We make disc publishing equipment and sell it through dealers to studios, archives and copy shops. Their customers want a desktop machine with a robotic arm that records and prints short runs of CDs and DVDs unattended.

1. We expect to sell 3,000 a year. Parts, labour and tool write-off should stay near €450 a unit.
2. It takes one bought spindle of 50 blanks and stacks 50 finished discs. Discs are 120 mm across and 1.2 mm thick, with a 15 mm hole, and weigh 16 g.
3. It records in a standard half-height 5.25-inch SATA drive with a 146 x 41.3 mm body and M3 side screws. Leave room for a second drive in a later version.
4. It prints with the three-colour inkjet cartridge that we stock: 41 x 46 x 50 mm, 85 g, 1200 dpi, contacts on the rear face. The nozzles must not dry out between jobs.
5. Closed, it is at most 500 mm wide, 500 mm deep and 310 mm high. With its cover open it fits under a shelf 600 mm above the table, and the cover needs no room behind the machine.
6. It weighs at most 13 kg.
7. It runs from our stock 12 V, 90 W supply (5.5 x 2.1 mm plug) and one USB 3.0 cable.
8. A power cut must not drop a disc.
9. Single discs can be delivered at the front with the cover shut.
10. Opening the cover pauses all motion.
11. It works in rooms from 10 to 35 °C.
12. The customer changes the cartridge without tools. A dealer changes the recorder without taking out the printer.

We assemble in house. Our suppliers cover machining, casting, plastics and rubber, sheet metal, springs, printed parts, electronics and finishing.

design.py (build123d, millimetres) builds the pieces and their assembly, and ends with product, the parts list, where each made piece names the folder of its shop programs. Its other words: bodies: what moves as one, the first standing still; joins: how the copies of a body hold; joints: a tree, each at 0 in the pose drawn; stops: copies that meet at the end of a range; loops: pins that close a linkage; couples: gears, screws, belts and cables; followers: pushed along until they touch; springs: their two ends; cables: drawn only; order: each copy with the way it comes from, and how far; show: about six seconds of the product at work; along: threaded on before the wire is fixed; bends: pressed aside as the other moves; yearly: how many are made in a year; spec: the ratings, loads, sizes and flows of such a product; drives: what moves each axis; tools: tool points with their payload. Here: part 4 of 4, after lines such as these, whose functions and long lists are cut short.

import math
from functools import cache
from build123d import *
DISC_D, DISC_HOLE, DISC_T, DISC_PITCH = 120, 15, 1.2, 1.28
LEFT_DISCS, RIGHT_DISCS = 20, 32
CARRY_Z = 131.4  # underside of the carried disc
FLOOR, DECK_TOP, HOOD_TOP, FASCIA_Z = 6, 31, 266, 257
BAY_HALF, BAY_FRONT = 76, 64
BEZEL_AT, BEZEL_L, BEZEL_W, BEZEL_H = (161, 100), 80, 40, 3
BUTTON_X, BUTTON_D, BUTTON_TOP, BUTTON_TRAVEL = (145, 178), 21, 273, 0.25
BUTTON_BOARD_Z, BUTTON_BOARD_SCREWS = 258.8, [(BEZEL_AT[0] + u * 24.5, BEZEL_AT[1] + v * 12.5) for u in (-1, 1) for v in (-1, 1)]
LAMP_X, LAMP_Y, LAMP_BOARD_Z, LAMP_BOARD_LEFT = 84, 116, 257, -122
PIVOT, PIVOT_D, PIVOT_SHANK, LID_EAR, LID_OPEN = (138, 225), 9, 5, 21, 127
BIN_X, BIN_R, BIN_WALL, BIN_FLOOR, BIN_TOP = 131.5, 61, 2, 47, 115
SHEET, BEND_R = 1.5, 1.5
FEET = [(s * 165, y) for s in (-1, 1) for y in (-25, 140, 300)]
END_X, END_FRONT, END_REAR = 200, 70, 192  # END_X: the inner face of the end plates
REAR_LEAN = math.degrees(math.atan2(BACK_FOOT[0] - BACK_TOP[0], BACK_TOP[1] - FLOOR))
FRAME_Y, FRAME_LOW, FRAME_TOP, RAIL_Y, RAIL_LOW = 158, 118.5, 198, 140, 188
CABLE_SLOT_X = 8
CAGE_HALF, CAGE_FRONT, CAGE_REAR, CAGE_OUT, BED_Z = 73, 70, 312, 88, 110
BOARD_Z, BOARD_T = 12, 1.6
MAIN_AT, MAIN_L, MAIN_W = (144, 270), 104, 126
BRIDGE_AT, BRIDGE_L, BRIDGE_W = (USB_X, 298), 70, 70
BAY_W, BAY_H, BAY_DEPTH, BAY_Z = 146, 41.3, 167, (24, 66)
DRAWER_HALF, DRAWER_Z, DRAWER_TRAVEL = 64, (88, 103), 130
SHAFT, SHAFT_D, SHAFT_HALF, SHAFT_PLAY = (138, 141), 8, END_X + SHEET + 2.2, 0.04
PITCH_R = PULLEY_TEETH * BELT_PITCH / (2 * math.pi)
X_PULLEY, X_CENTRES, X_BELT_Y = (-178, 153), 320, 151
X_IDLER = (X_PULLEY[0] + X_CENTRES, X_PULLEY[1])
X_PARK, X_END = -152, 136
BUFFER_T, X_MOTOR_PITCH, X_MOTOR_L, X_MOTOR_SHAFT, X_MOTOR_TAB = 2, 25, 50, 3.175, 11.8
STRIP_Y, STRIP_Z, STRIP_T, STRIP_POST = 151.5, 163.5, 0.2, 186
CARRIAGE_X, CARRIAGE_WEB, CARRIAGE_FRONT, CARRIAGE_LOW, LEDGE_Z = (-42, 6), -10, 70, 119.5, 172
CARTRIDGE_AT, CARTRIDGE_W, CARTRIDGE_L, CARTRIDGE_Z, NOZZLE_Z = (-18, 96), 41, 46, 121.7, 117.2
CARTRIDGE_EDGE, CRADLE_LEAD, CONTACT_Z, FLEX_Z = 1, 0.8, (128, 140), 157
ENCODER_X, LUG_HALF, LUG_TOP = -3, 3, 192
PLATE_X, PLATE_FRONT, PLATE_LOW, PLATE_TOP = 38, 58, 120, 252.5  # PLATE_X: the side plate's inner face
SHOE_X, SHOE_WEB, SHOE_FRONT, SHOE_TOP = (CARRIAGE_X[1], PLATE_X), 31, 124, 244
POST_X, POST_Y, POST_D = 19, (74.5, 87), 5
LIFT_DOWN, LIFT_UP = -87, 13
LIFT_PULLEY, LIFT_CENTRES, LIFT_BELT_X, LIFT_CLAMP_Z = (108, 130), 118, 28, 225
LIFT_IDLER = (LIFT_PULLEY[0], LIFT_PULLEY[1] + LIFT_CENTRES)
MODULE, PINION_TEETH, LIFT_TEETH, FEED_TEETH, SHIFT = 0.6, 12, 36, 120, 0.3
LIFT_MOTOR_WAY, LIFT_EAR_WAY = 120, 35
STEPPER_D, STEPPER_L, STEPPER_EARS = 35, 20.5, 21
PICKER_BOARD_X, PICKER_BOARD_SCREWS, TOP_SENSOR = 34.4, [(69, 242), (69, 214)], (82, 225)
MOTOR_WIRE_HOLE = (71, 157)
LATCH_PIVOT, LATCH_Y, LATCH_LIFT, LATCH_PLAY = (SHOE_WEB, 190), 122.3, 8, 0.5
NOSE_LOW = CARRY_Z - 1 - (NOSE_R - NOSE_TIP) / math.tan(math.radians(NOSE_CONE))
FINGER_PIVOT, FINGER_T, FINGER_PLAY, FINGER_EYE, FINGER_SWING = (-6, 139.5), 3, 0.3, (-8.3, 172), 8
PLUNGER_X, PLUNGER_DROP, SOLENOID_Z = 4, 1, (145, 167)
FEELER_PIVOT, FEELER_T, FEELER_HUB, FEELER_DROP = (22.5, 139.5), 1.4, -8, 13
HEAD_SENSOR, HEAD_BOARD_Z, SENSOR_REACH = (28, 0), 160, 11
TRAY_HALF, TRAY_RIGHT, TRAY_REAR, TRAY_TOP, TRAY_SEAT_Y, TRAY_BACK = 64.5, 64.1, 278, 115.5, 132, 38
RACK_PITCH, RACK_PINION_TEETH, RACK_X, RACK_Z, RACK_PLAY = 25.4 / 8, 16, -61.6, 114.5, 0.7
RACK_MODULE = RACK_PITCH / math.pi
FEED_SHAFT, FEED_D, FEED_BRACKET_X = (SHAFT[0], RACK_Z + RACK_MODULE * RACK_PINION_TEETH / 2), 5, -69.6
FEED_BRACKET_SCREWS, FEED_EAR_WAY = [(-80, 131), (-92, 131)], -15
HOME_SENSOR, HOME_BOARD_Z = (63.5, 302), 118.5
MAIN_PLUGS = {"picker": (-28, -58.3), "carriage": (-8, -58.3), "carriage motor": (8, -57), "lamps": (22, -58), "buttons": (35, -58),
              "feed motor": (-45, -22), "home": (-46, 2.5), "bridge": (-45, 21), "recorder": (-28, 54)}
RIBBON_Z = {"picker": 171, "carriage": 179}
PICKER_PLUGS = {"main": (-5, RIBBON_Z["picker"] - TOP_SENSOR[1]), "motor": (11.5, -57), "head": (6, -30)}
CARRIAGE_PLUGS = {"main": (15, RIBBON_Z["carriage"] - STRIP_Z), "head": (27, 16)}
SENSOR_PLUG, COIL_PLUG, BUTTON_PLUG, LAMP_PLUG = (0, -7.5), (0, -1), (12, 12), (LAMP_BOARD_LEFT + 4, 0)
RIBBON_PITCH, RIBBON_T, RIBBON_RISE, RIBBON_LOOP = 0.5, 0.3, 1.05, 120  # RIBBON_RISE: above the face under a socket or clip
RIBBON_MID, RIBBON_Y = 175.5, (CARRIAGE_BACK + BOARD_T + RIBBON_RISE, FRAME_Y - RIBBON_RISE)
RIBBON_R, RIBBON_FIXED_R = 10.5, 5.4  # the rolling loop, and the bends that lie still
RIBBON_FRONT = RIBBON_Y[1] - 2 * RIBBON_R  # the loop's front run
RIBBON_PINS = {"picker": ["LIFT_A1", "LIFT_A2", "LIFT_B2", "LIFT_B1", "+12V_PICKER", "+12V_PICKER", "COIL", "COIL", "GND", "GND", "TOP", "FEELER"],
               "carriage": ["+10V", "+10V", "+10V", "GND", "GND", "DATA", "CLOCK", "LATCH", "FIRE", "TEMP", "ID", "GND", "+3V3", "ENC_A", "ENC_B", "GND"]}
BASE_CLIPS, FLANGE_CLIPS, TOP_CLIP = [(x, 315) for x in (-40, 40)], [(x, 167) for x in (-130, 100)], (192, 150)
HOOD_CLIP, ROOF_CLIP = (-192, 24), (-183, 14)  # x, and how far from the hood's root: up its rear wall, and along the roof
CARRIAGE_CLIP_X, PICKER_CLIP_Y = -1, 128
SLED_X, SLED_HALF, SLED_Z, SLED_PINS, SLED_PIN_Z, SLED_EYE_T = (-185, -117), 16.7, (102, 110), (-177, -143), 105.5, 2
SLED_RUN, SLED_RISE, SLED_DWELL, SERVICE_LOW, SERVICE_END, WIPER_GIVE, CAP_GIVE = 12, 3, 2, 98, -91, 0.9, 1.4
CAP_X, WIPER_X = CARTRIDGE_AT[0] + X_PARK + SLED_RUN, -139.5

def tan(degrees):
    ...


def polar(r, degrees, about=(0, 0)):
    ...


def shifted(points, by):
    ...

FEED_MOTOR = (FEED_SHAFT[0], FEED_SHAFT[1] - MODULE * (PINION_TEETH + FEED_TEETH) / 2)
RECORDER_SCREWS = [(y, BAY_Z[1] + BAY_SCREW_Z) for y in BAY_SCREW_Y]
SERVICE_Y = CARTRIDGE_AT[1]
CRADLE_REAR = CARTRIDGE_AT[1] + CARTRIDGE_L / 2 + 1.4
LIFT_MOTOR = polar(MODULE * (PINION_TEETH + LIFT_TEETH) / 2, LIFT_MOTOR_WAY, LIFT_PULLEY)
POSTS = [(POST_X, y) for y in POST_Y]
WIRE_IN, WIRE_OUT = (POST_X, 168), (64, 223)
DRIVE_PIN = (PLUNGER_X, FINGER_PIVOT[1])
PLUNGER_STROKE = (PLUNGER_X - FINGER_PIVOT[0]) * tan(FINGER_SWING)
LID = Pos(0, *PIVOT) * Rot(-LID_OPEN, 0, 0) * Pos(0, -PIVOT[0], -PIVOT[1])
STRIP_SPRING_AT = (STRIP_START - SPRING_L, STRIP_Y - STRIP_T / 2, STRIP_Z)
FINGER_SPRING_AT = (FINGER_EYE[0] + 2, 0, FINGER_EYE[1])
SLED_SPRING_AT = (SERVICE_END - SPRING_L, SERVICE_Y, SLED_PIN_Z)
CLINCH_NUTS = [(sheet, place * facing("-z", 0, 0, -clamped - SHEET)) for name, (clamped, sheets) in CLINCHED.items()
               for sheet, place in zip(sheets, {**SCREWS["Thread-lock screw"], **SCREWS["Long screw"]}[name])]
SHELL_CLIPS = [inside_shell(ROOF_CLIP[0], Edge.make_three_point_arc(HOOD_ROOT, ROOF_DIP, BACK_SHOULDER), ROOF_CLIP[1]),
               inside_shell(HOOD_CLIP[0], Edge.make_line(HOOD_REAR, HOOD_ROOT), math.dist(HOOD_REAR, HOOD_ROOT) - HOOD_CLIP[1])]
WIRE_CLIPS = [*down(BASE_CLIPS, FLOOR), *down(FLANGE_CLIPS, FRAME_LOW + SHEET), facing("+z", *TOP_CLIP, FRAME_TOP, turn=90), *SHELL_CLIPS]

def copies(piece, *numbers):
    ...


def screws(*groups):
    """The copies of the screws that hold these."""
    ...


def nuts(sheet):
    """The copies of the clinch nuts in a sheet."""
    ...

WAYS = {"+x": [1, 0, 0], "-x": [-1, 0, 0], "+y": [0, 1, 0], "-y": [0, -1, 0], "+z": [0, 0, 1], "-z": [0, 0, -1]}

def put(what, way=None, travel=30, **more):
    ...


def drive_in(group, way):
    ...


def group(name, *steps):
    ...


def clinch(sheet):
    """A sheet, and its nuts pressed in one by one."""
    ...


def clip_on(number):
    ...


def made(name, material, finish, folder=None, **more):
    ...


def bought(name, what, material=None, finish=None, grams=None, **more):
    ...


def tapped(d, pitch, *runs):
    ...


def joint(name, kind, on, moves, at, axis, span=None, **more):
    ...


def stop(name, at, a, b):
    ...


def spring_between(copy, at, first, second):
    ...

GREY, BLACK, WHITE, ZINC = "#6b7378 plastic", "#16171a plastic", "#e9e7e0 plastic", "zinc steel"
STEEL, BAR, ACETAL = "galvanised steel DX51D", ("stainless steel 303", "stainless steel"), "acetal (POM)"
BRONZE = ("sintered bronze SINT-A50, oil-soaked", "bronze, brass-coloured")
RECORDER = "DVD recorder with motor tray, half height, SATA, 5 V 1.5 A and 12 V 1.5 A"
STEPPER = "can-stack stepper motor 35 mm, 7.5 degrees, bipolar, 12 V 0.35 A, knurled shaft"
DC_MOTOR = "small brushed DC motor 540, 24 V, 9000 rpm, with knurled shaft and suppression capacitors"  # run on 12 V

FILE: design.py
SOLENOID = "open-frame pull solenoid 12 V, 5 W, frame 22 x 17 x 14, with foot bracket"
TACT = "tact switch 6 x 6 x 4.3, 12 V 50 mA"
SLED_TRAVEL = math.hypot(SLED_RUN, SLED_RISE)
DISC_OFF = CARRY_Z + DISC_T - NOSE_LOW
MM_PER_DEGREE = math.radians(PITCH_R)
ON_RECORDER, ON_TRAY = DRAWER_Z[1] - 9 - CARRY_Z, TRAY_TOP - DISC_T - CARRY_Z
OVER_BLANKS, OVER_FINISHED = (BIN_FLOOR + count * DISC_PITCH + 2 - CARRY_Z for count in (RIGHT_DISCS, LEFT_DISCS))
REAR_WAY = [0, math.cos(math.radians(REAR_LEAN)), math.sin(math.radians(REAR_LEAN))]
LID_WAY = list(LID.z_axis.direction)

PIECES = {
    **made("Deck", "ABS", GREY), **made("Chute", "ABS", GREY), **made("Upper shell", "ABS", GREY), **made("Left panel", "ABS", GREY), **made("Right panel", "ABS", GREY),
    **made("Lid", "PC", "clear smoked grey"), **made("Badge", "ABS", "#2b3550 plastic"), **made("Bin", "ABS", BLACK), **made("Bay blank", "ABS", BLACK),
    **made("Cartridge button", "PC", GREY), **made("Power button", "PC", "#2f7fe0 plastic", "button"),
    **made("Base", STEEL, ZINC), **made("Rear panel", STEEL, ZINC), **made("Left end plate", STEEL, ZINC), **made("Right end plate", STEEL, ZINC),
    **made("Cross frame", STEEL, ZINC), **made("Idler carrier", STEEL, ZINC), **made("Feed bracket", STEEL, ZINC), **made("Cage side", STEEL, ZINC),
    **made("Tray bed", STEEL, ZINC), **made("Tray lip", STEEL, ZINC), **made("Service frame", STEEL, ZINC), **made("Picker plate", STEEL, "#1b1c20 paint"), **made("Latch", STEEL, ZINC),
    **made("Cartridge spring", "stainless spring steel 301", "stainless steel", flexible=True), **made("Tray spring", "stainless spring steel 301", "stainless steel", flexible=True),
    **made("Spring", "stainless steel 304", "stainless steel"), **made("Sled spring", "stainless steel 304", "stainless steel"),
    **made("Carriage shaft", "hardened shaft steel", "steel"), **made("Lift post", "hardened shaft steel", "steel"), **made("Feed shaft", *BAR),
    **made("Pulley stud", "stainless steel 304", "stainless steel", set=True), **made("Latch pin", *BAR), **made("Lid pivot", *BAR), **made("Idler", ACETAL, WHITE),
    **made("Print carriage", "PC-ABS", BLACK), **made("Picker shoe", "PC-ABS", BLACK), **made("Arm", "PC-ABS", BLACK), **made("Head cover", "ABS", BLACK),
    **made("Finger", ACETAL, BLACK), **made("Feeler", ACETAL, BLACK), **made("Belt clamp", "PA6", BLACK), **made("Motor pulley", ACETAL, WHITE),
    **made("Motor pinion", ACETAL, WHITE), **made("Lift wheel", ACETAL, WHITE), **made("Feed wheel", ACETAL, WHITE), **made("Rack pinion", ACETAL, WHITE),
    **made("Print tray", "ABS", BLACK), **made("Tray guide", ACETAL, BLACK), **made("Sled", ACETAL, BLACK),
    **made("Nozzle cap", "rubber EPDM", "black rubber"), **made("Wiper", "rubber EPDM", "black rubber"), **made("Ink felt", "felt", "#e9e7e0 felt"),
    **{name: made(name, "FR4", "green")[name] for name in ("Main board", "Button board", "Lamp board", "Picker board", "Carriage board", "Sensor board")},
    **bought("Recorder", RECORDER, "steel", BLACK, 700, threads=tapped(3, 0.5, *[((s * BAY_W / 2, y, z), (s * (BAY_W / 2 - 6), y, z)) for s in (-1, 1) for y, z in RECORDER_SCREWS])),
    **bought("Recorder tray", RECORDER, "ABS", BLACK, 60),
    **bought("Bridge module", "USB 3.0 hub and SATA bridge module, 5 V 0.4 A", "FR4", "green", 28),
    **bought("Stepper", STEPPER, "steel", ZINC, 88), **bought("Stepper shaft", STEPPER, "steel", "steel", 1.5),
    **bought("Carriage motor", DC_MOTOR, "steel", ZINC, 158, threads=tapped(3, 0.5, *[((s * X_MOTOR_PITCH / 2, 0, 0), (s * X_MOTOR_PITCH / 2, 0, -3)) for s in (-1, 1)])),
    **bought("Carriage motor shaft", DC_MOTOR, "steel", "steel", 1),
    **bought("Solenoid", SOLENOID, "steel", ZINC, 22), **bought("Plunger", SOLENOID, "steel", "steel", 3.5),
    **bought("Carriage belt", "timing belt round-tooth 2 mm, 6 wide, endless, 672 long, 336 teeth", "rubber", "black rubber", 5, flexible=True),
    **bought("Lift belt", "timing belt round-tooth 2 mm, 6 wide, endless, 268 long, 134 teeth", "rubber", "black rubber", 2, flexible=True),
    **bought("Encoder strip", "encoder strip, 150 lines an inch", "PET", "clear", 0.5, flexible=True),
    **bought("Linear encoder", "optical linear encoder, 150 lines an inch, two channels, 3.3 V", "PC", BLACK, 0.6),
    **bought("Slot switch", "slotted optical switch, 3 mm gap", "PC", BLACK, 0.3), **bought("Tact switch", TACT, "PA6", BLACK, 0.25), **bought("Tact key", TACT, ACETAL, GREY, 0.03),
    **bought("Grommet", "cable grommet 6 x 4 for 1.5 mm sheet", "rubber", "black rubber", 0.2),
    **bought("Edge guard", "self-adhesive grommet strip for 1.5 mm sheet, 18 long", "PA6", BLACK, 0.2), **bought("Wire clip", "self-adhesive wire clip 10 x 9", "PA6", WHITE, 0.3),
    **bought("Narrow ribbon clip", "self-adhesive flat cable clip, 9.5 wide", "PA6", BLACK, 0.3),
    **bought("Ribbon clip", "self-adhesive flat cable clip, 19 wide", "PA6", BLACK, 0.5), **bought("Buffer", "self-adhesive rubber washer 9 x 15 x 2", "rubber", "black rubber", 0.3),
    **bought("Contact pad", "print head flex with its rubber-backed contact pad", "rubber", "#c8801e plastic", 0.8),
    **bought("Ink cartridge", "three-colour inkjet cartridge with print head", "PP", BLACK, 85),
    **bought("Brush", "self-adhesive anti-static brush", "aluminium", "brass", 0.5),
    **bought("Disc", "recordable disc 120 x 1.2", "PC", "#8fa6f0 plastic", 16, prop=True),
    **bought("Finished discs", f"{LEFT_DISCS} printed discs 120 x 1.2", "PC", "#6f8fd8 plastic", 16 * LEFT_DISCS, prop=True),
    **bought("Blank discs", f"{RIGHT_DISCS} blank discs 120 x 1.2", "PC", "#d5e6f2 plastic", 16 * RIGHT_DISCS, prop=True),
    **bought("Carriage bush", "sintered bronze bush 8 x 12 x 8", *BRONZE, 3.3), **bought("Lift bush", "sintered bronze bush 5 x 9 x 5", *BRONZE, 1.4),
    **bought("Flanged bush", "flanged sintered bush 5 x 9 x 5, flange 13 x 2", *BRONZE, 2.4),
    **bought("Spacer", "nylon spacer sleeve 3.2 x 6 x 2", "PA6", WHITE, 0.05), **bought("Foot", "FOOT 20x4"), **bought("Lid magnet", "MAGNET 8x4"),
    **bought("Shaft clip", "DIN6799 6"), **bought("Small clip", "DIN6799 3.2"), **bought("Standoff", "STANDOFF M3x8"), **bought("Tall standoff", "STANDOFF M3x10"),
    **bought("Head pin", "grooved pin ISO 8741 2 x 18", "steel", "steel", 0.4), **bought("Sled pin", "grooved pin ISO 8741 3 x 8", "steel", "steel", 0.4),
    **bought("Drive pin", "slotted spring pin ISO 8752 1.5 x 8, heavy duty, 1.58 kN", "spring steel", "steel", 0.066, flexible=True),
    **bought("Clinch nut", "CLINCH M3"), **bought("Lock nut", "ISO10511 M3"), **bought("Pivot washer", "large washer ISO 7093 M3, 3.2 x 9 x 0.8", "steel", ZINC, 0.35),
    **bought("Boss screw", "TAPPING 2.9x9.5"), **bought("Panel screw", "TAPPING 2.2x8"), **bought("Small screw", "TAPPING 2.2x6.5"),
    **bought("Thread-lock screw", "ISO7045 M3x6"), **bought("Long screw", "ISO7045 M3x10"), **bought("Motor screw", "ISO7045 M3x4"),
    **bought("Post screw", "ISO7045 M2.5x6"),  # all four have a nylon locking patch on the thread
}

BODIES = {
    "frame": ["Base-1"],
    "lid": ["Lid-1", "Badge-1", "Lid magnet-1"],
    "carriage": ["Print carriage-1", *copies("Carriage bush", 1, 2), "Ink cartridge-1", "Cartridge spring-1", "Carriage board-1", "Linear encoder-1", "Belt clamp-1",
                 "Buffer-1", "Contact pad-1", "Narrow ribbon clip-1", *screws("carriage board", "carriage clamp", "leaf")],
    "picker": ["Picker shoe-1", *copies("Carriage bush", 3, 4), "Picker plate-1", "Latch pin-1", *copies("Lift post", 1, 2), "Stepper-2", "Idler carrier-2", *copies("Pulley stud", 2, 3),
               "Lift belt-1", "Grommet-1", "Picker board-1", "Slot switch-2", *copies("Spacer", 1, 2), *copies("Lock nut", 1, 2), "Buffer-2", *copies("Small clip", 2, 3),
               "Narrow ribbon clip-2", *nuts("Picker plate-1"), *nuts("Idler carrier-2"), *screws("shoe", "lift motor", "lift idler", "posts", "picker board")],
    "latch": ["Latch-1"],
    "arm": ["Arm-1", *copies("Lift bush", 1, 2), "Belt clamp-2", "Head cover-1", *copies("Head pin", 1, 2), "Solenoid-1", "Sensor board-2", "Slot switch-3", "Brush-1", "Spring-2",
            *screws("lift clamp", "solenoid", "head board")],
    "plunger": ["Plunger-1", "Drive pin-1"], "finger": ["Finger-1"], "feeler": ["Feeler-1"], "disc": ["Disc-1"],
    "print tray": ["Print tray-1", "Tray lip-1", *screws("lip")], "recorder tray": ["Recorder tray-1"],
    "sled": ["Sled-1", *copies("Sled pin", 1, 2, 3, 4), "Nozzle cap-1", "Wiper-1", "Ink felt-1"],
    "cartridge button": ["Cartridge button-1", "Tact key-1"], "power button": ["Power button-1", "Tact key-2"],
    "carriage rotor": ["Carriage motor shaft-1", "Motor pulley-1"], "carriage idler": ["Idler-1"],
    "lift rotor": ["Stepper shaft-2", "Motor pinion-2"], "lift wheel": ["Lift wheel-1"], "lift idler": ["Idler-2"],
    "feed rotor": ["Stepper shaft-1", "Motor pinion-1"], "feed shaft": ["Feed shaft-1", "Feed wheel-1", "Rack pinion-1", *copies("Small clip", 4, 5)],
}

JOINS = [  # clinch nuts and standoffs have no interference: they are pressed until the sheet flows into their undercut
    *[[c, "Base-1", "glue"] for c in copies("Foot", *range(1, len(FEET) + 1))], *[[c, "Base-1", "press"] for c in copies("Standoff", *range(1, 9))],
    ["Standoff-9", "Cross frame-1", "press"], *[[c, "Tray bed-1", "press"] for c in copies("Tall standoff", 1, 2, 3)],
    ["Badge-1", "Lid-1", "glue"], ["Lid magnet-1", "Lid-1", "glue"], ["Brush-1", "Arm-1", "glue"],
    *[[f"Clinch nut-{n + 1}", sheet, "press"] for n, (sheet, _) in enumerate(CLINCH_NUTS)],
    ["Buffer-1", "Print carriage-1", "glue"], ["Buffer-2", "Picker shoe-1", "glue"], ["Contact pad-1", "Print carriage-1", "glue"], ["Edge guard-1", "Cross frame-1", "glue"],
    *[[c, "Base-1", "glue"] for c in copies("Wire clip", 1, 2)], *[[c, "Cross frame-1", "glue"] for c in copies("Wire clip", 3, 4, 5) + ["Ribbon clip-1"]],
    *[[c, "Upper shell-1", "glue"] for c in copies("Wire clip", 6, 7)], ["Narrow ribbon clip-1", "Carriage board-1", "glue"], ["Narrow ribbon clip-2", "Picker plate-1", "glue"],
    *[[f"Small clip-{n + 1}", shaft, "snap"] for n, shaft in enumerate(copies("Pulley stud", 1, 2, 3) + ["Feed shaft-1"] * 2)],
    *[[c, "Carriage shaft-1", "snap"] for c in copies("Shaft clip", 1, 2, 3, 4)],
    *[[c, "Button board-1", "solder"] for c in copies("Tact switch", 1, 2)], ["Linear encoder-1", "Carriage board-1", "solder"],
    ["Slot switch-1", "Sensor board-1", "solder"], ["Slot switch-2", "Picker board-1", "solder"], ["Slot switch-3", "Sensor board-2", "solder"],
    *[[c, "Deck-1", "rests"] for c in copies("Bin", 1, 2)], ["Finished discs-1", "Bin-1", "rests"], ["Blank discs-1", "Bin-2", "rests"],
    ["Motor pulley-1", "Carriage motor shaft-1", "press"], *[[f"Motor pinion-{n}", f"Stepper shaft-{n}", "press"] for n in (1, 2)],
    *[[f"Pulley stud-{n}", f"Idler carrier-{n}", "stake"] for n in (1, 2)], ["Pulley stud-3", "Picker plate-1", "stake"], ["Latch pin-1", "Picker shoe-1", "press"],
    ["Flanged bush-1", "Left end plate-1", "press"], ["Flanged bush-2", "Feed bracket-1", "press"], ["Feed wheel-1", "Feed shaft-1", "press"], ["Rack pinion-1", "Feed shaft-1", "press"],
    *[[c, "Print carriage-1", "press"] for c in copies("Carriage bush", 1, 2)], *[[c, "Picker shoe-1", "press"] for c in copies("Carriage bush", 3, 4)],
    *[[c, "Arm-1", "press"] for c in copies("Lift bush", 1, 2) + copies("Head pin", 1, 2)], ["Drive pin-1", "Plunger-1", "press"], ["Head cover-1", "Arm-1", "snap"],
    ["Grommet-1", "Picker plate-1", "snap"], ["Ink cartridge-1", "Cartridge spring-1", "snap"], ["Cartridge button-1", "Tact key-1", "rests"], ["Power button-1", "Tact key-2", "rests"],
    *[[c, "Sled-1", "press"] for c in copies("Sled pin", 1, 2, 3, 4)], ["Nozzle cap-1", "Sled-1", "snap"], ["Wiper-1", "Sled-1", "snap"], ["Ink felt-1", "Sled-1", "press"],
]

JOINTS = [
    joint("lid", "hinge", "frame", "lid", (0, *PIVOT), "+x", [0, LID_OPEN], holds_by="hand"),
    joint("carriage", "slide", "frame", "carriage", (CARRIAGE_WEB, *SHAFT), "+x", [X_PARK, X_END]),
    # The picker slides on the shaft, not on the print carriage; unlatched, it stays where it was left
    joint("docking", "slide", "carriage", "picker", (SHOE_WEB, *SHAFT), "+x", [0, X_END - X_PARK], after={"lift": LIFT_UP, "carriage": X_PARK}, holds_by=["Latch-1", "Print carriage-1"]),
    joint("lift", "slide", "picker", "arm", (*POSTS[1], LIFT_CLAMP_Z), "+z", [LIFT_DOWN, LIFT_UP]),  # the controller uses the lowest part over the bins only
    joint("latch", "hinge", "picker", "latch", (LATCH_PIVOT[0], LATCH_Y, LATCH_PIVOT[1]), "+y", [0, LATCH_LIFT]),
    joint("grip", "slide", "arm", "plunger", (PLUNGER_X, 0, SOLENOID_Z[0]), "+z", [-PLUNGER_DROP, PLUNGER_STROKE], after={"disc": DISC_OFF}),
    joint("finger", "hinge", "arm", "finger", (FINGER_PIVOT[0], 0, FINGER_PIVOT[1]), "-y", [-math.degrees(math.atan2(PLUNGER_DROP, PLUNGER_X - FINGER_PIVOT[0])), FINGER_SWING]),
    joint("feeler", "hinge", "arm", "feeler", (FEELER_PIVOT[0], 0, FEELER_PIVOT[1]), "-y", [-FEELER_DROP, 0], after={"disc": DISC_OFF}, holds_by="load"),  # drops by its weight; a disc lifts it
    joint("disc", "slide", "arm", "disc", (0, 0, CARRY_Z), "-z", [0, DISC_OFF], comes_out=True, holds_by=["Finger-1", "Disc-1"]),
    joint("print tray", "slide", "frame", "print tray", (0, TRAY_SEAT_Y, BED_Z), "+y", [-TRAY_SEAT_Y, TRAY_BACK]),
    joint("recorder tray", "slide", "frame", "recorder tray", (0, DRAWER_TRAVEL, DRAWER_Z[0]), "+y", [-DRAWER_TRAVEL, 0]),
    joint("sled", "slide", "frame", "sled", (CAP_X, SERVICE_Y, SLED_PIN_Z), [-SLED_RUN / SLED_TRAVEL, 0, SLED_RISE / SLED_TRAVEL], [0, SLED_TRAVEL]),
    *[joint(name, "slide", "frame", name, (x, BEZEL_AT[1], BUTTON_TOP), "-z", [0, BUTTON_TRAVEL], holds_by=[f"Tact switch-{n}", f"Tact key-{n}"])
      for n, name, x in zip((1, 2), ("cartridge button", "power button"), BUTTON_X)],
    joint("carriage rotor", "hinge", "frame", "carriage rotor", (X_PULLEY[0], X_BELT_Y, X_PULLEY[1]), "-y"),
    joint("carriage idler", "hinge", "frame", "carriage idler", (X_IDLER[0], X_BELT_Y, X_IDLER[1]), "-y"),
    joint("lift wheel", "hinge", "picker", "lift wheel", (LIFT_BELT_X, *LIFT_PULLEY), "-x"),
    joint("lift idler", "hinge", "picker", "lift idler", (LIFT_BELT_X, *LIFT_IDLER), "-x"),
    joint("lift rotor", "hinge", "picker", "lift rotor", (PLATE_X, *LIFT_MOTOR), "-x"),
    joint("feed shaft", "hinge", "frame", "feed shaft", (FEED_BRACKET_X, *FEED_SHAFT), "+x"),
    joint("feed rotor", "hinge", "frame", "feed rotor", (-END_X, *FEED_MOTOR), "+x"),
]

# The endless belts are not wound but laid over their pulleys, then tightened at the idler carriers; cables are plugged in as their boards go in
# The lamps' and the buttons' leads stay with the chassis: they are clipped and plugged in through the front once the shell is down, and pulled there before it is lifted
ORDER = [
    put("Base-1"), put(copies("Standoff", *range(1, 9)), "-z"), put(copies("Foot", *range(1, len(FEET) + 1)), "-z"), put(copies("Wire clip", 1, 2), "+z"),
    group("home switch", put("Sensor board-1"), put("Slot switch-1", "-z")),
    group("left side", *clinch("Cage side-1")), group("right side", *clinch("Cage side-2")), group("rear panel", *clinch("Rear panel-1")), group("right end", *clinch("Right end plate-1")),
    group("cage",
          put(["Recorder-1", "Recorder tray-1"]), put("@left side", "-x"), drive_in("recorder -x", "-x"), put("@right side", "+x"), drive_in("recorder +x", "+x"),
          put("Bay blank-1", "-y"), drive_in("blank -x", "-x"), drive_in("blank +x", "+x"),
          group("bed", put("Tray bed-1"), put(copies("Tall standoff", 1, 2, 3), "-z")), put("@bed", "+z"),
          put("Print tray-1", "+z"), put("Tray lip-1", "-y"), drive_in("lip", "-y"), put("Tray spring-1", "+z"), put(copies("Tray guide", 1, 2), "+z"), drive_in("guides", "+z")),
    put("@cage", "+z", 130), drive_in("cage", "-z"), put("@home switch", "+z"), drive_in("home board", "+z"),
    group("gripper", put("Finger-1"), put(["Solenoid-1", "Plunger-1"], "+z"), put("Drive pin-1", "-y")),
    group("feeler switch", put("Sensor board-2"), put("Slot switch-3", "-z")),
    group("arm",
          put("Arm-1"), put("Lift bush-1", "-z"), put("Lift bush-2", "+z"), put("@gripper", "+z", 60), put("Head pin-1", "-y"), drive_in("solenoid", "+z"),
          put("Feeler-1", "+z", 60), put("Head pin-2", "-y"), put("@feeler switch", "+z"), drive_in("head board", "+z"), put("Spring-2", "+z"), put("Head cover-1", "+z", 80),
          put("Brush-1", "-y"), put("Belt clamp-2", "+x"), drive_in("lift clamp", "+x")),
    group("top switch", put("Picker board-1"), put("Slot switch-2", "-x")),
    group("carriage idler", *clinch("Idler carrier-1"), put("Pulley stud-1", "-y")),
    group("lift idler", *clinch("Idler carrier-2"), put("Pulley stud-2", "-x"), put("Idler-2", "-x"), clip_on(2)),
    group("lift motor", put(["Stepper-2", "Stepper shaft-2"]), put("Motor pinion-2", "-x")),
    group("shoe", put("Picker shoe-1"), put("Carriage bush-3", "-x"), put("Carriage bush-4", "+x"), put("Buffer-2", "+x"), put("Latch-1", "-y"), put("Latch pin-1", "-y")),

    group("picker",
          *clinch("Picker plate-1"), put("Pulley stud-3", "-x"), put("Grommet-1", "+x"), put("Narrow ribbon clip-2", "-x", 8), put("Lift wheel-1", "-x"), clip_on(3), put("@lift motor", "+x"), drive_in("lift motor", "+x"),
          put("@lift idler", "-x"), drive_in("lift idler", "+x"), put("Lift belt-1", in_place="wound"),
          drive_in("picker board", "+x"), put(copies("Spacer", 1, 2), "-x"), put("@top switch", "-x"), put(copies("Lock nut", 1, 2), "-x"),
          put("@arm", "-x", 70), put(copies("Lift post", 1, 2), "-z", 140), drive_in("posts", "+z"), put("@shoe", "+y", 50), drive_in("shoe", "+x")),
    group("encoder", put("Carriage board-1"), put("Linear encoder-1", "+y"), put("Narrow ribbon clip-1", "+y", 8)),
    group("carriage",
          put("Print carriage-1"), put("Carriage bush-1", "-x"), put("Carriage bush-2", "+x"), put("Buffer-1", "-x"), put("@encoder", "+y"), drive_in("carriage board", "+y"),
          put("Belt clamp-1", "+y"), drive_in("carriage clamp", "+y"), put("Contact pad-1", "+z", 80),
          put("Cartridge spring-1", "-y"), drive_in("leaf", "-y")),
    group("riders", put("@picker"), put("@carriage", "-z", 90), put("Carriage shaft-1", "-x", 420), put(copies("Shaft clip", 2, 3), "-y", 15)),
    group("service station",
          *clinch("Service frame-1"), put("Sled-1", "+z"), put(copies("Sled pin", 1, 2), "-y"), put(copies("Sled pin", 3, 4), "+y"), put(["Nozzle cap-1", "Wiper-1", "Ink felt-1"], "+z"), put("Sled spring-1", "+z")),
    group("feed motor", put(["Stepper-1", "Stepper shaft-1"]), put("Motor pinion-1", "-x")),
    group("left end", *clinch("Left end plate-1"), put("Flanged bush-1", "+x"), put("@feed motor", "+x"), drive_in("feed motor", "+x"),
          put("@service station", "+x"), drive_in("service frame", "-x")),
    group("feed bracket", put("Feed bracket-1"), put("Flanged bush-2", "+x")),
    group("carriage motor", put(["Carriage motor-1", "Carriage motor shaft-1"]), put("Motor pulley-1", "-y")),
    group("engine",
          *clinch("Cross frame-1"), put("Standoff-9", "+y"), put(copies("Wire clip", 3, 4, 5), "+z", 10), put("Edge guard-1", "-x", 4), put("Ribbon clip-1", "-y", 8),
          put("@carriage motor", "+y"), drive_in("carriage motor", "-y"),
          put("@carriage idler", "+y"), drive_in("carriage idler", "-y"), put("Idler-1", "-y"), clip_on(1),
          put("@left end", "-x", 100), drive_in("left end plate", "-x"), put("@riders", path=[[8, 0, 0], [0, 0, -8], [0, -150, 0]]),
          put("@right end", "+x"), drive_in("right end plate", "+x"), put(copies("Shaft clip", 1, 4), "-y", 15), put("@feed bracket", "-z"), drive_in("feed bracket", "-y"),
          put("Carriage belt-1", in_place="wound"), put("Encoder strip-1", in_place="threaded"), drive_in("strip", "-y"), put("Spring-1", "-y"),
          put("Feed shaft-1", "-x", 160), put("Rack pinion-1", "+x", 8), clip_on(5), put("Feed wheel-1", "-x"), clip_on(4)),
    put("@engine", "+z", 130), drive_in("engine", "-z"), drive_in("braces", "+z"),
    put(["Main board-1", "Bridge module-1"], "+z"), drive_in("boards", "+z"), put("@rear panel", "+y", 40), drive_in("rear panel", "-z"),
    put("Deck-1", "-y", 170), drive_in("deck", "-z"), put("Chute-1", "-y", 110), drive_in("chute", "-z"),
    group("buttons", put("Button board-1"), *[put([f"Tact switch-{n}", f"Tact key-{n}"], "+z") for n in (1, 2)]),
    group("lid", put("Lid-1"), put("Badge-1", LID_WAY), put("Lid magnet-1", [-c for c in LID_WAY])),
    group("shell",
          put("Upper shell-1"), put(["Cartridge button-1", "Power button-1"], "-z"), put("@buttons", "-z"), drive_in("button board", "-z"), put("Lamp board-1", "-z"), drive_in("lamp board", "-z"),
          put("Left panel-1", "-x"), drive_in("panel +x", "+x"), put("Right panel-1", "+x"), drive_in("panel -x", "-x"),
          put("@lid", "+z", 80), put("Lid pivot-1", "-x"), put("Lid pivot-2", "+x"),
          put("Pivot washer-1", "+x", 10), put("Lock nut-3", "+x", 10), put("Pivot washer-2", "-x", 10), put("Lock nut-4", "-x", 10),
          *[put(f"Wire clip-{n}", list(place.z_axis.direction), 10) for n, place in zip((6, 7), SHELL_CLIPS)]),
    put("@shell", "+z", 270), drive_in("cheeks", "-z"), drive_in("shell", REAR_WAY),
    put("Ink cartridge-1", path=[[0, 0, 70], [0, -230, 0]]), put(copies("Bin", 1, 2), "+z", 100), put(["Finished discs-1", "Blank discs-1"], "+z", 80), put("Disc-1", "-z", 15),
]


class wide(tuple):
    """In a cable: a corner that takes the wide radius given for that cable."""


class rolling(tuple):
    """In a flat cable's way: a corner of its rolling loop."""


def cable(d, finish, *corners, r=None):
    """Corners (body, x, y, z), or (x, y, z) on the same body; each is rounded by a bend of four diameters, a wide one by r, a rolling one by RIBBON_R."""
    bodies, points = [], [Vector(c[-3:]) for c in corners]
    for c in corners:
        bodies.append(c[0] if len(c) == 4 else bodies[-1])
    ways = [(b - a).normalized() for a, b in zip(points, points[1:])]
    through = [(bodies[0], points[0], ways[0])]
    for corner, body, p, come, go in zip(corners[1:], bodies[1:], points[1:], ways, ways[1:]):
        back = {wide: r, rolling: RIBBON_R}.get(type(corner), 4 * d) * tan(come.get_angle(go) / 2)
        through += [(body, p - come * back, come)] * ((p - come * back - through[-1][1]).length > 0.1) + [(body, p + go * back, go)] * (back > 0.05)
    through += [(bodies[-1], points[-1], ways[-1])] * ((points[-1] - through[-1][1]).length > 0.1)
    return {"d": d, "finish": finish, "through": [[body, [round(c, 2) for c in p], [round(c, 3) for c in way]] for body, p, way in through]}


def wires(count, *corners, d=0.8, r=None):
    """A loom of single wires side by side; the contacts of JST SH plugs take 0.4 to 0.8 over the insulation."""
    beside = lambda c, k: type(c)((*c[:-3], *[v + 0.72 * d * (k - (count - 1) / 2) for v in c[-3:]]))
    return [cable(d, f"{colour} plastic", *[beside(c, k) for c in corners], r=r) for k, colour in enumerate(("black", "red", "white", "yellow", "blue")[:count])]


def from_main(plug, height, along=0):
    """Out of a plug of the main board and up to a height."""
    x, y = MAIN_AT[0] + MAIN_PLUGS[plug][0] + along, MAIN_AT[1] + MAIN_PLUGS[plug][1]
    return ("frame", x, y, BOARD_Z + BOARD_T + 3), (x, y, height)


def through_clip(place):
    """Through a wire clip, against its x axis."""
    return [tuple((place * Pos(x, 0, 3.3)).position) for x in (9, -9)]


def on_picker_board(plug, dy=0, dz=0):
    return PICKER_BOARD_X - 1.5, TOP_SENSOR[0] - PICKER_PLUGS[plug][0] + dy, TOP_SENSOR[1] + PICKER_PLUGS[plug][1] + dz


def ribbon(body, *end):
    """A flat cable: up from its socket, folded over behind the cross frame, through its slot, and round a rolling loop of 35 thicknesses' radius.

    The fold brings pin 1 from the left to the top."""
    front, rear, count, [(x, y)] = RIBBON_FRONT, RIBBON_Y[1], len(RIBBON_PINS[body]), shifted([MAIN_PLUGS[body]], MAIN_AT)
    low, fold, cores = BOARD_Z + BOARD_T + RIBBON_RISE, y - 10, []
    for aside in ((pin - (count - 1) / 2) * RIBBON_PITCH for pin in range(count)):
        z = RIBBON_Z[body] - aside
        run = [*[wide((CABLE_SLOT_X, v, z)) for v in (fold, rear)], *[rolling((RIBBON_LOOP, v, z)) for v in (rear, front)]]
        cores.append(cable(RIBBON_T, "white plastic", ("frame", x + aside, y - 3, low), wide((x + aside, fold, low)), (x + aside, fold, z), *run,
                           (body, PLATE_X + 6, front, z), *[type(corner)((*corner, z)) for corner in end], r=RIBBON_FIXED_R))
    return cores


BEHIND_CAGE, ON_BASE = BASE_CLIPS[0][1], FLOOR + 3.3
ON_FLANGE, BESIDE_THEM = [(FLANGE_CLIPS[0][1] + y, FRAME_LOW + SHEET + z) for y, z in ((-1.8, 3.3), (2, 4))]  # the motor's wires, and the lamps'
RECORDER_REAR = (BAY_FRONT + BAY_DEPTH, BAY_Z[1] + 7)
MOTOR_TAIL = FRAME_Y + SHEET + X_MOTOR_L + 6
LIFT_SOCKET = (PLATE_X + SHEET + STEPPER_L / 2, *polar(STEPPER_D / 2 + 4, LIFT_EAR_WAY + 90, LIFT_MOTOR))
HEAD_PLUG = (HEAD_SENSOR[0], SENSOR_PLUG[1], HEAD_BOARD_Z + BOARD_T + 3)
HEAD_LOOP_X, HEAD_LOOP_Y, HEAD_LOOP_Z = 29.5, (on_picker_board("head")[1], 62), 165
HEAD_FLEX = (ENCODER_X - CARRIAGE_PLUGS["head"][0], RIBBON_Y[0], STRIP_Z + CARRIAGE_PLUGS["head"][1])
LAMP_SOCKET = (LAMP_Y + LAMP_PLUG[1], LAMP_BOARD_Z - 1.5)

# Supply: an external brick gives 12 V, 7.5 A to the main board's barrel socket, behind a 10 A fuse and a transistor that blocks a reversed plug.
# +12 V: carriage motor (bridge U4, 1.3 A, limited to 2.5 A; two wires), lift stepper (U5, 2 x 0.33 A; picker ribbon), feed stepper (U6, 2 x 0.33 A; four wires).
#        At rest U3 lowers each stepper's current to 40 %: 1.2 W, and the lift still holds 4 N against the arm's 1.2.
#        Behind resettable fuses: solenoid (Q1, 0.4 A), top switch and feeler (F2; picker ribbon and head cable); lamps (Q2, 20 mA), lid's Hall switch
#        and tray home (F3); recorder (1.5 A, F4).
# +10 V, 1.5 A from regulator U7, which limits its current: print head (0.3 A; carriage ribbon and flex). U3 switches it off while the lid is open.
# +5 V, 3 A from converter U1: recorder (1.5 A) and bridge module (0.4 A); that is 0.9 A at 12 V.
# +3.3 V, 0.1 A from regulator U2: controller U3, encoder and the head's logic (carriage ribbon), power light (button cable).
# Burning and printing together take 4.8 A, and 6 A at the carriage's limit; all loads at once take 7 A.
# Inputs of U3: encoder, head temperature and identity, top switch and feeler (ribbons), tray home (three wires), lid, two buttons. When the lid opens, U3 pauses all drives.
CABLES = [
    *ribbon("picker", (PLATE_X - RIBBON_RISE, RIBBON_FRONT), (PLATE_X - RIBBON_RISE, PICKER_CLIP_Y - 10), (PICKER_BOARD_X - RIBBON_RISE, 100),
            (PICKER_BOARD_X - RIBBON_RISE, on_picker_board("main", 3)[1])),
    *ribbon("carriage", rolling((SHOE_WEB, RIBBON_FRONT)), rolling((CARRIAGE_X[1] + 2, RIBBON_Y[0])), (ENCODER_X - CARRIAGE_PLUGS["main"][0] + 3, RIBBON_Y[0])),
    *[cable(1.5, f"{colour} plastic", *from_main("carriage motor", ON_FLANGE[1], s * 1.25), (130 + 2 * s, ON_FLANGE[0] - s, ON_FLANGE[1]), (-148 + 2 * s, ON_FLANGE[0] - s, ON_FLANGE[1]),
            (-148 - s, MOTOR_TAIL + 14, 128), (X_PULLEY[0] - s * X_MOTOR_TAB, MOTOR_TAIL + 14, X_PULLEY[1]), (X_PULLEY[0] - s * X_MOTOR_TAB, MOTOR_TAIL - 1, X_PULLEY[1]))
      for s, colour in ((-1, "black"), (1, "red"))],
    *wires(4, *from_main("feed motor", 46), (93, BEHIND_CAGE + 2, 46), (60, BEHIND_CAGE + 2, ON_BASE), (-60, BEHIND_CAGE + 2, ON_BASE), (-100, BEHIND_CAGE + 2, 46),
          (-END_X + STEPPER_L / 2, BEHIND_CAGE + 2, 46),
          *[(-END_X + STEPPER_L / 2, *polar(STEPPER_D / 2 + out, FEED_EAR_WAY - 90, FEED_MOTOR)) for out in (26, 4)]),
    *wires(3, *from_main("home", 28), (104, 280, 50), (104, HOME_SENSOR[1], 138), (HOME_SENSOR[0] + SENSOR_PLUG[1], HOME_SENSOR[1], 138),
          (HOME_SENSOR[0] + SENSOR_PLUG[1], HOME_SENSOR[1], HOME_BOARD_Z + BOARD_T + 3)),
    cable(3, "black plastic", *from_main("bridge", 36), (99, BEHIND_CAGE - 1, 36), (80, BEHIND_CAGE - 1, 36), (56, BEHIND_CAGE - 1.8, ON_BASE), (-56, BEHIND_CAGE - 1.8, ON_BASE),
          (-80, BEHIND_CAGE - 1, 36), (-100, BEHIND_CAGE - 1, 36), (-100, BRIDGE_AT[1] - 29.5, 36), (BRIDGE_AT[0] + 10, BRIDGE_AT[1] - 29.5, 36),
          (BRIDGE_AT[0] + 10, BRIDGE_AT[1] - 29.5, BOARD_Z + BOARD_T + 7)),
    cable(4, "black plastic", *from_main("recorder", 60), (-26, MAIN_AT[1] + MAIN_PLUGS["recorder"][1] - 4, 60), (-26, 275, RECORDER_REAR[1]), (-26, *RECORDER_REAR)),
    cable(2.5, "red plastic", ("frame", BRIDGE_AT[0] - 12, BRIDGE_AT[1] - 29, BOARD_Z + BOARD_T + 7), (BRIDGE_AT[0] - 12, BRIDGE_AT[1] - 29, RECORDER_REAR[1]), (-110, BEHIND_CAGE, RECORDER_REAR[1]),
          (-50, BEHIND_CAGE, RECORDER_REAR[1]), (-50, *RECORDER_REAR)),
    *wires(5, *from_main("buttons", 180), (TOP_CLIP[0], TOP_CLIP[1] + 22, FRAME_TOP + 3.3), *through_clip(WIRE_CLIPS[4]), (TOP_CLIP[0], 100, 225), (TOP_CLIP[0], BEZEL_AT[1] + 24, 243),
           (TOP_CLIP[0], BEZEL_AT[1] + 22, BUTTON_BOARD_Z - 2.6), (BEZEL_AT[0] + BUTTON_PLUG[0], BEZEL_AT[1] + 22, BUTTON_BOARD_Z - 2.6),
           (BEZEL_AT[0] + BUTTON_PLUG[0], BEZEL_AT[1] + BUTTON_PLUG[1] + 2, BUTTON_BOARD_Z - 2.6)),
    *wires(4, *from_main("lamps", BESIDE_THEM[1]), (140, *BESIDE_THEM), (-142, *BESIDE_THEM), (-142, 190, 185), (ROOF_CLIP[0], 190, 198),
           *through_clip(SHELL_CLIPS[0]), (ROOF_CLIP[0] - 3, 143, 211), *through_clip(SHELL_CLIPS[1]), (LAMP_PLUG[0] - 25, *LAMP_SOCKET), (LAMP_PLUG[0] - 2, *LAMP_SOCKET)),
    *wires(4, ("picker", *LIFT_SOCKET), (LIFT_SOCKET[0], *polar(STEPPER_D / 2 + 9, LIFT_EAR_WAY + 90, LIFT_MOTOR)), (LIFT_SOCKET[0], *MOTOR_WIRE_HOLE),
           (on_picker_board("motor")[0], *MOTOR_WIRE_HOLE), on_picker_board("motor", 0, -2)),
    *wires(4, ("picker", *on_picker_board("head", 0, -2)), on_picker_board("head", 0, -8), (HEAD_LOOP_X, HEAD_LOOP_Y[0], 180), *[wide((HEAD_LOOP_X, y, HEAD_LOOP_Z)) for y in HEAD_LOOP_Y],
           ("arm", HEAD_LOOP_X, HEAD_LOOP_Y[1], WIRE_OUT[1] - 12), (HEAD_LOOP_X, *WIRE_OUT), (POST_X, *WIRE_OUT), (POST_X, 51.5, WIRE_OUT[1]), (POST_X, 50, WIRE_IN[1] + 1.5),
           (POST_X + 3, 20, WIRE_IN[1] + 3), (*HEAD_PLUG[:2], WIRE_IN[1] + 5), HEAD_PLUG, d=0.6, r=(HEAD_LOOP_Y[0] - HEAD_LOOP_Y[1]) / 2),
    *[cable(0.8, f"{colour} plastic", ("arm", HEAD_PLUG[0] + s / 2, COIL_PLUG[1], HEAD_PLUG[2]), (HEAD_PLUG[0] + s / 2, COIL_PLUG[1] - 3, WIRE_IN[1] + 5 + s),
            (PLUNGER_X + 2 * s, -6, WIRE_IN[1] + 5 + s), (PLUNGER_X + 2 * s, -6, SOLENOID_Z[1])) for s, colour in ((-1, "black"), (1, "red"))],
    cable(0.3, "#c8801e plastic", ("carriage", HEAD_FLEX[0] - 3, *HEAD_FLEX[1:]), (CARRIAGE_X[0] + 4, *HEAD_FLEX[1:]), (CARRIAGE_X[0] + 4, HEAD_FLEX[1], FLEX_Z),
          (CARRIAGE_X[0] + 4, CRADLE_REAR - 0.4, FLEX_Z), (CARTRIDGE_AT[0], CRADLE_REAR - 0.4, FLEX_Z), (CARTRIDGE_AT[0], CRADLE_REAR - 0.4, CONTACT_Z[1])),
]

product = {
    "name": "Disc publisher with picker arm",
    "yearly": 3000,
    "pieces": PIECES, "bodies": BODIES, "joins": JOINS, "joints": JOINTS,
    "stops": [
        stop("lid", 0, "Lid-1", "Upper shell-1"), stop("lid", LID_OPEN, "Lid-1", "Left panel-1"),
        stop("carriage", X_PARK, "Buffer-1", "Shaft clip-2"), stop("carriage", X_END, "Buffer-2", "Shaft clip-3"),
        stop("docking", 0, "Picker shoe-1", "Print carriage-1"), stop("docking", X_END - X_PARK, "Buffer-2", "Shaft clip-3"),
        stop("lift", LIFT_DOWN, "Arm-1", "Picker plate-1"), stop("lift", LIFT_UP, "Arm-1", "Picker plate-1"),
        stop("latch", 0, "Latch-1", "Picker plate-1"), stop("latch", LATCH_LIFT, "Latch-1", "Picker plate-1"),
        stop("grip", -PLUNGER_DROP, "Plunger-1", "Arm-1"), stop("grip", PLUNGER_STROKE, "Plunger-1", "Solenoid-1"), stop("feeler", -FEELER_DROP, "Feeler-1", "Arm-1"),
        stop("disc", 0, "Disc-1", "Arm-1"),
        stop("print tray", -TRAY_SEAT_Y, "Print tray-1", "Tray bed-1"), stop("print tray", TRAY_BACK, "Print tray-1", "Tray bed-1"),
        stop("sled", 0, "Sled pin-1", "Service frame-1"), stop("sled", SLED_TRAVEL, "Sled pin-1", "Service frame-1")],
    "loops": [{"type": "slot", "between": ["finger", "plunger"], "at": [DRIVE_PIN[0], 0, DRIVE_PIN[1]], "axis": WAYS["+y"], "along": WAYS["+x"]}],
    "couples": [
        {"follows": "carriage rotor", "drive": "carriage", "ratio": 1 / MM_PER_DEGREE, "between": ["Belt clamp-1", "Motor pulley-1"], "belt": "Carriage belt-1"},
        {"follows": "carriage idler", "drive": "carriage rotor", "between": ["Idler-1", "Motor pulley-1"], "belt": "Carriage belt-1"},
        {"follows": "lift wheel", "drive": "lift", "ratio": 1 / MM_PER_DEGREE, "between": ["Belt clamp-2", "Lift wheel-1"], "belt": "Lift belt-1"},
        {"follows": "lift idler", "drive": "lift wheel", "between": ["Idler-2", "Lift wheel-1"], "belt": "Lift belt-1"},
        {"follows": "lift rotor", "drive": "lift wheel", "ratio": -LIFT_TEETH / PINION_TEETH, "between": ["Motor pinion-2", "Lift wheel-1"]},
        {"follows": "feed shaft", "drive": "print tray", "ratio": math.degrees(2 / (RACK_MODULE * RACK_PINION_TEETH)), "between": ["Rack pinion-1", "Print tray-1"]},
        {"follows": "feed rotor", "drive": "feed shaft", "ratio": -FEED_TEETH / PINION_TEETH, "between": ["Motor pinion-1", "Feed wheel-1"]}],
    "followers": [
        {"joint": "latch", "between": ["Latch-1", "Arm-1"], "toward": -1},
        {"joint": "sled", "between": ["Sled-1", "Print carriage-1"], "toward": -1}],
    "bends": [["Nozzle cap-1", "Ink cartridge-1"], ["Wiper-1", "Ink cartridge-1"], ["Tray spring-1", "Print tray-1"]],
    "springs": [spring_between("Spring-1", STRIP_SPRING_AT, "frame", "frame"), spring_between("Spring-2", FINGER_SPRING_AT, "finger", "arm"),
                spring_between("Sled spring-1", SLED_SPRING_AT, "sled", "frame")],
    "drives": [
        {"joint": "carriage", "by": ["Carriage motor-1", "Carriage motor shaft-1"], "rated": 5, "peak": 10, "speed": 500},  # 4.8 N an ampere, less 0.25 A of idle current
        {"joint": "lift", "by": ["Stepper-2", "Stepper shaft-2"], "rated": 5, "peak": 10, "speed": 150},  # 10 N mm at speed, 20 from rest
        {"joint": "grip", "by": ["Solenoid-1", "Plunger-1"], "rated": 3.9, "peak": 7, "speed": 40},
        {"joint": "print tray", "by": ["Stepper-1", "Stepper shaft-1"], "rated": 9, "peak": 15, "speed": 100},
        {"joint": "recorder tray", "by": ["Recorder-1", "Recorder tray-1"], "rated": 2, "peak": 3, "speed": 90}],
    "tools": [{"on": "Arm-1", "at": [0, 0, CARRY_Z], "payload_kg": 0.016}],
    "cables": CABLES, "order": ORDER,
    "show": [{"move": move, "seconds": seconds} for seconds, move in (
        (0.5, {"carriage": BIN_X}), (0.4, {"lift": OVER_BLANKS, "grip": PLUNGER_STROKE}), (0.1, {"grip": 0}), (0.4, {"lift": 0}),  # goes to the blanks
        (0.7, {"carriage": 0, "recorder tray": -DRAWER_TRAVEL}), (0.3, {"lift": ON_RECORDER}), (0.3, {"lift": 0}),  # serves the recorder
        (0.7, {"recorder tray": 0, "print tray": -TRAY_SEAT_Y}), (0.25, {"lift": ON_TRAY}), (0.25, {"lift": 0}),  # serves the print tray
        (0.7, {"print tray": 0, "carriage": X_END}), (0.15, {"lift": LIFT_UP}),  # parks the picker and unlatches it
        (0.5, {"carriage": -40, "docking": X_END + 40, "print tray": -20}), (0.5, {"carriage": X_END, "docking": 0, "print tray": 0}), (0.15, {"lift": 0}),  # prints
        (0.7, {"carriage": -BIN_X}), (0.4, {"lift": OVER_FINISHED}), (0.1, {"grip": PLUNGER_STROKE}), (0.05, {"disc": 2}))],  # stacks the disc
    "spec": {"size": [452, 445, None], "grams": 11800, "volts": 12, "watts": 90},
}
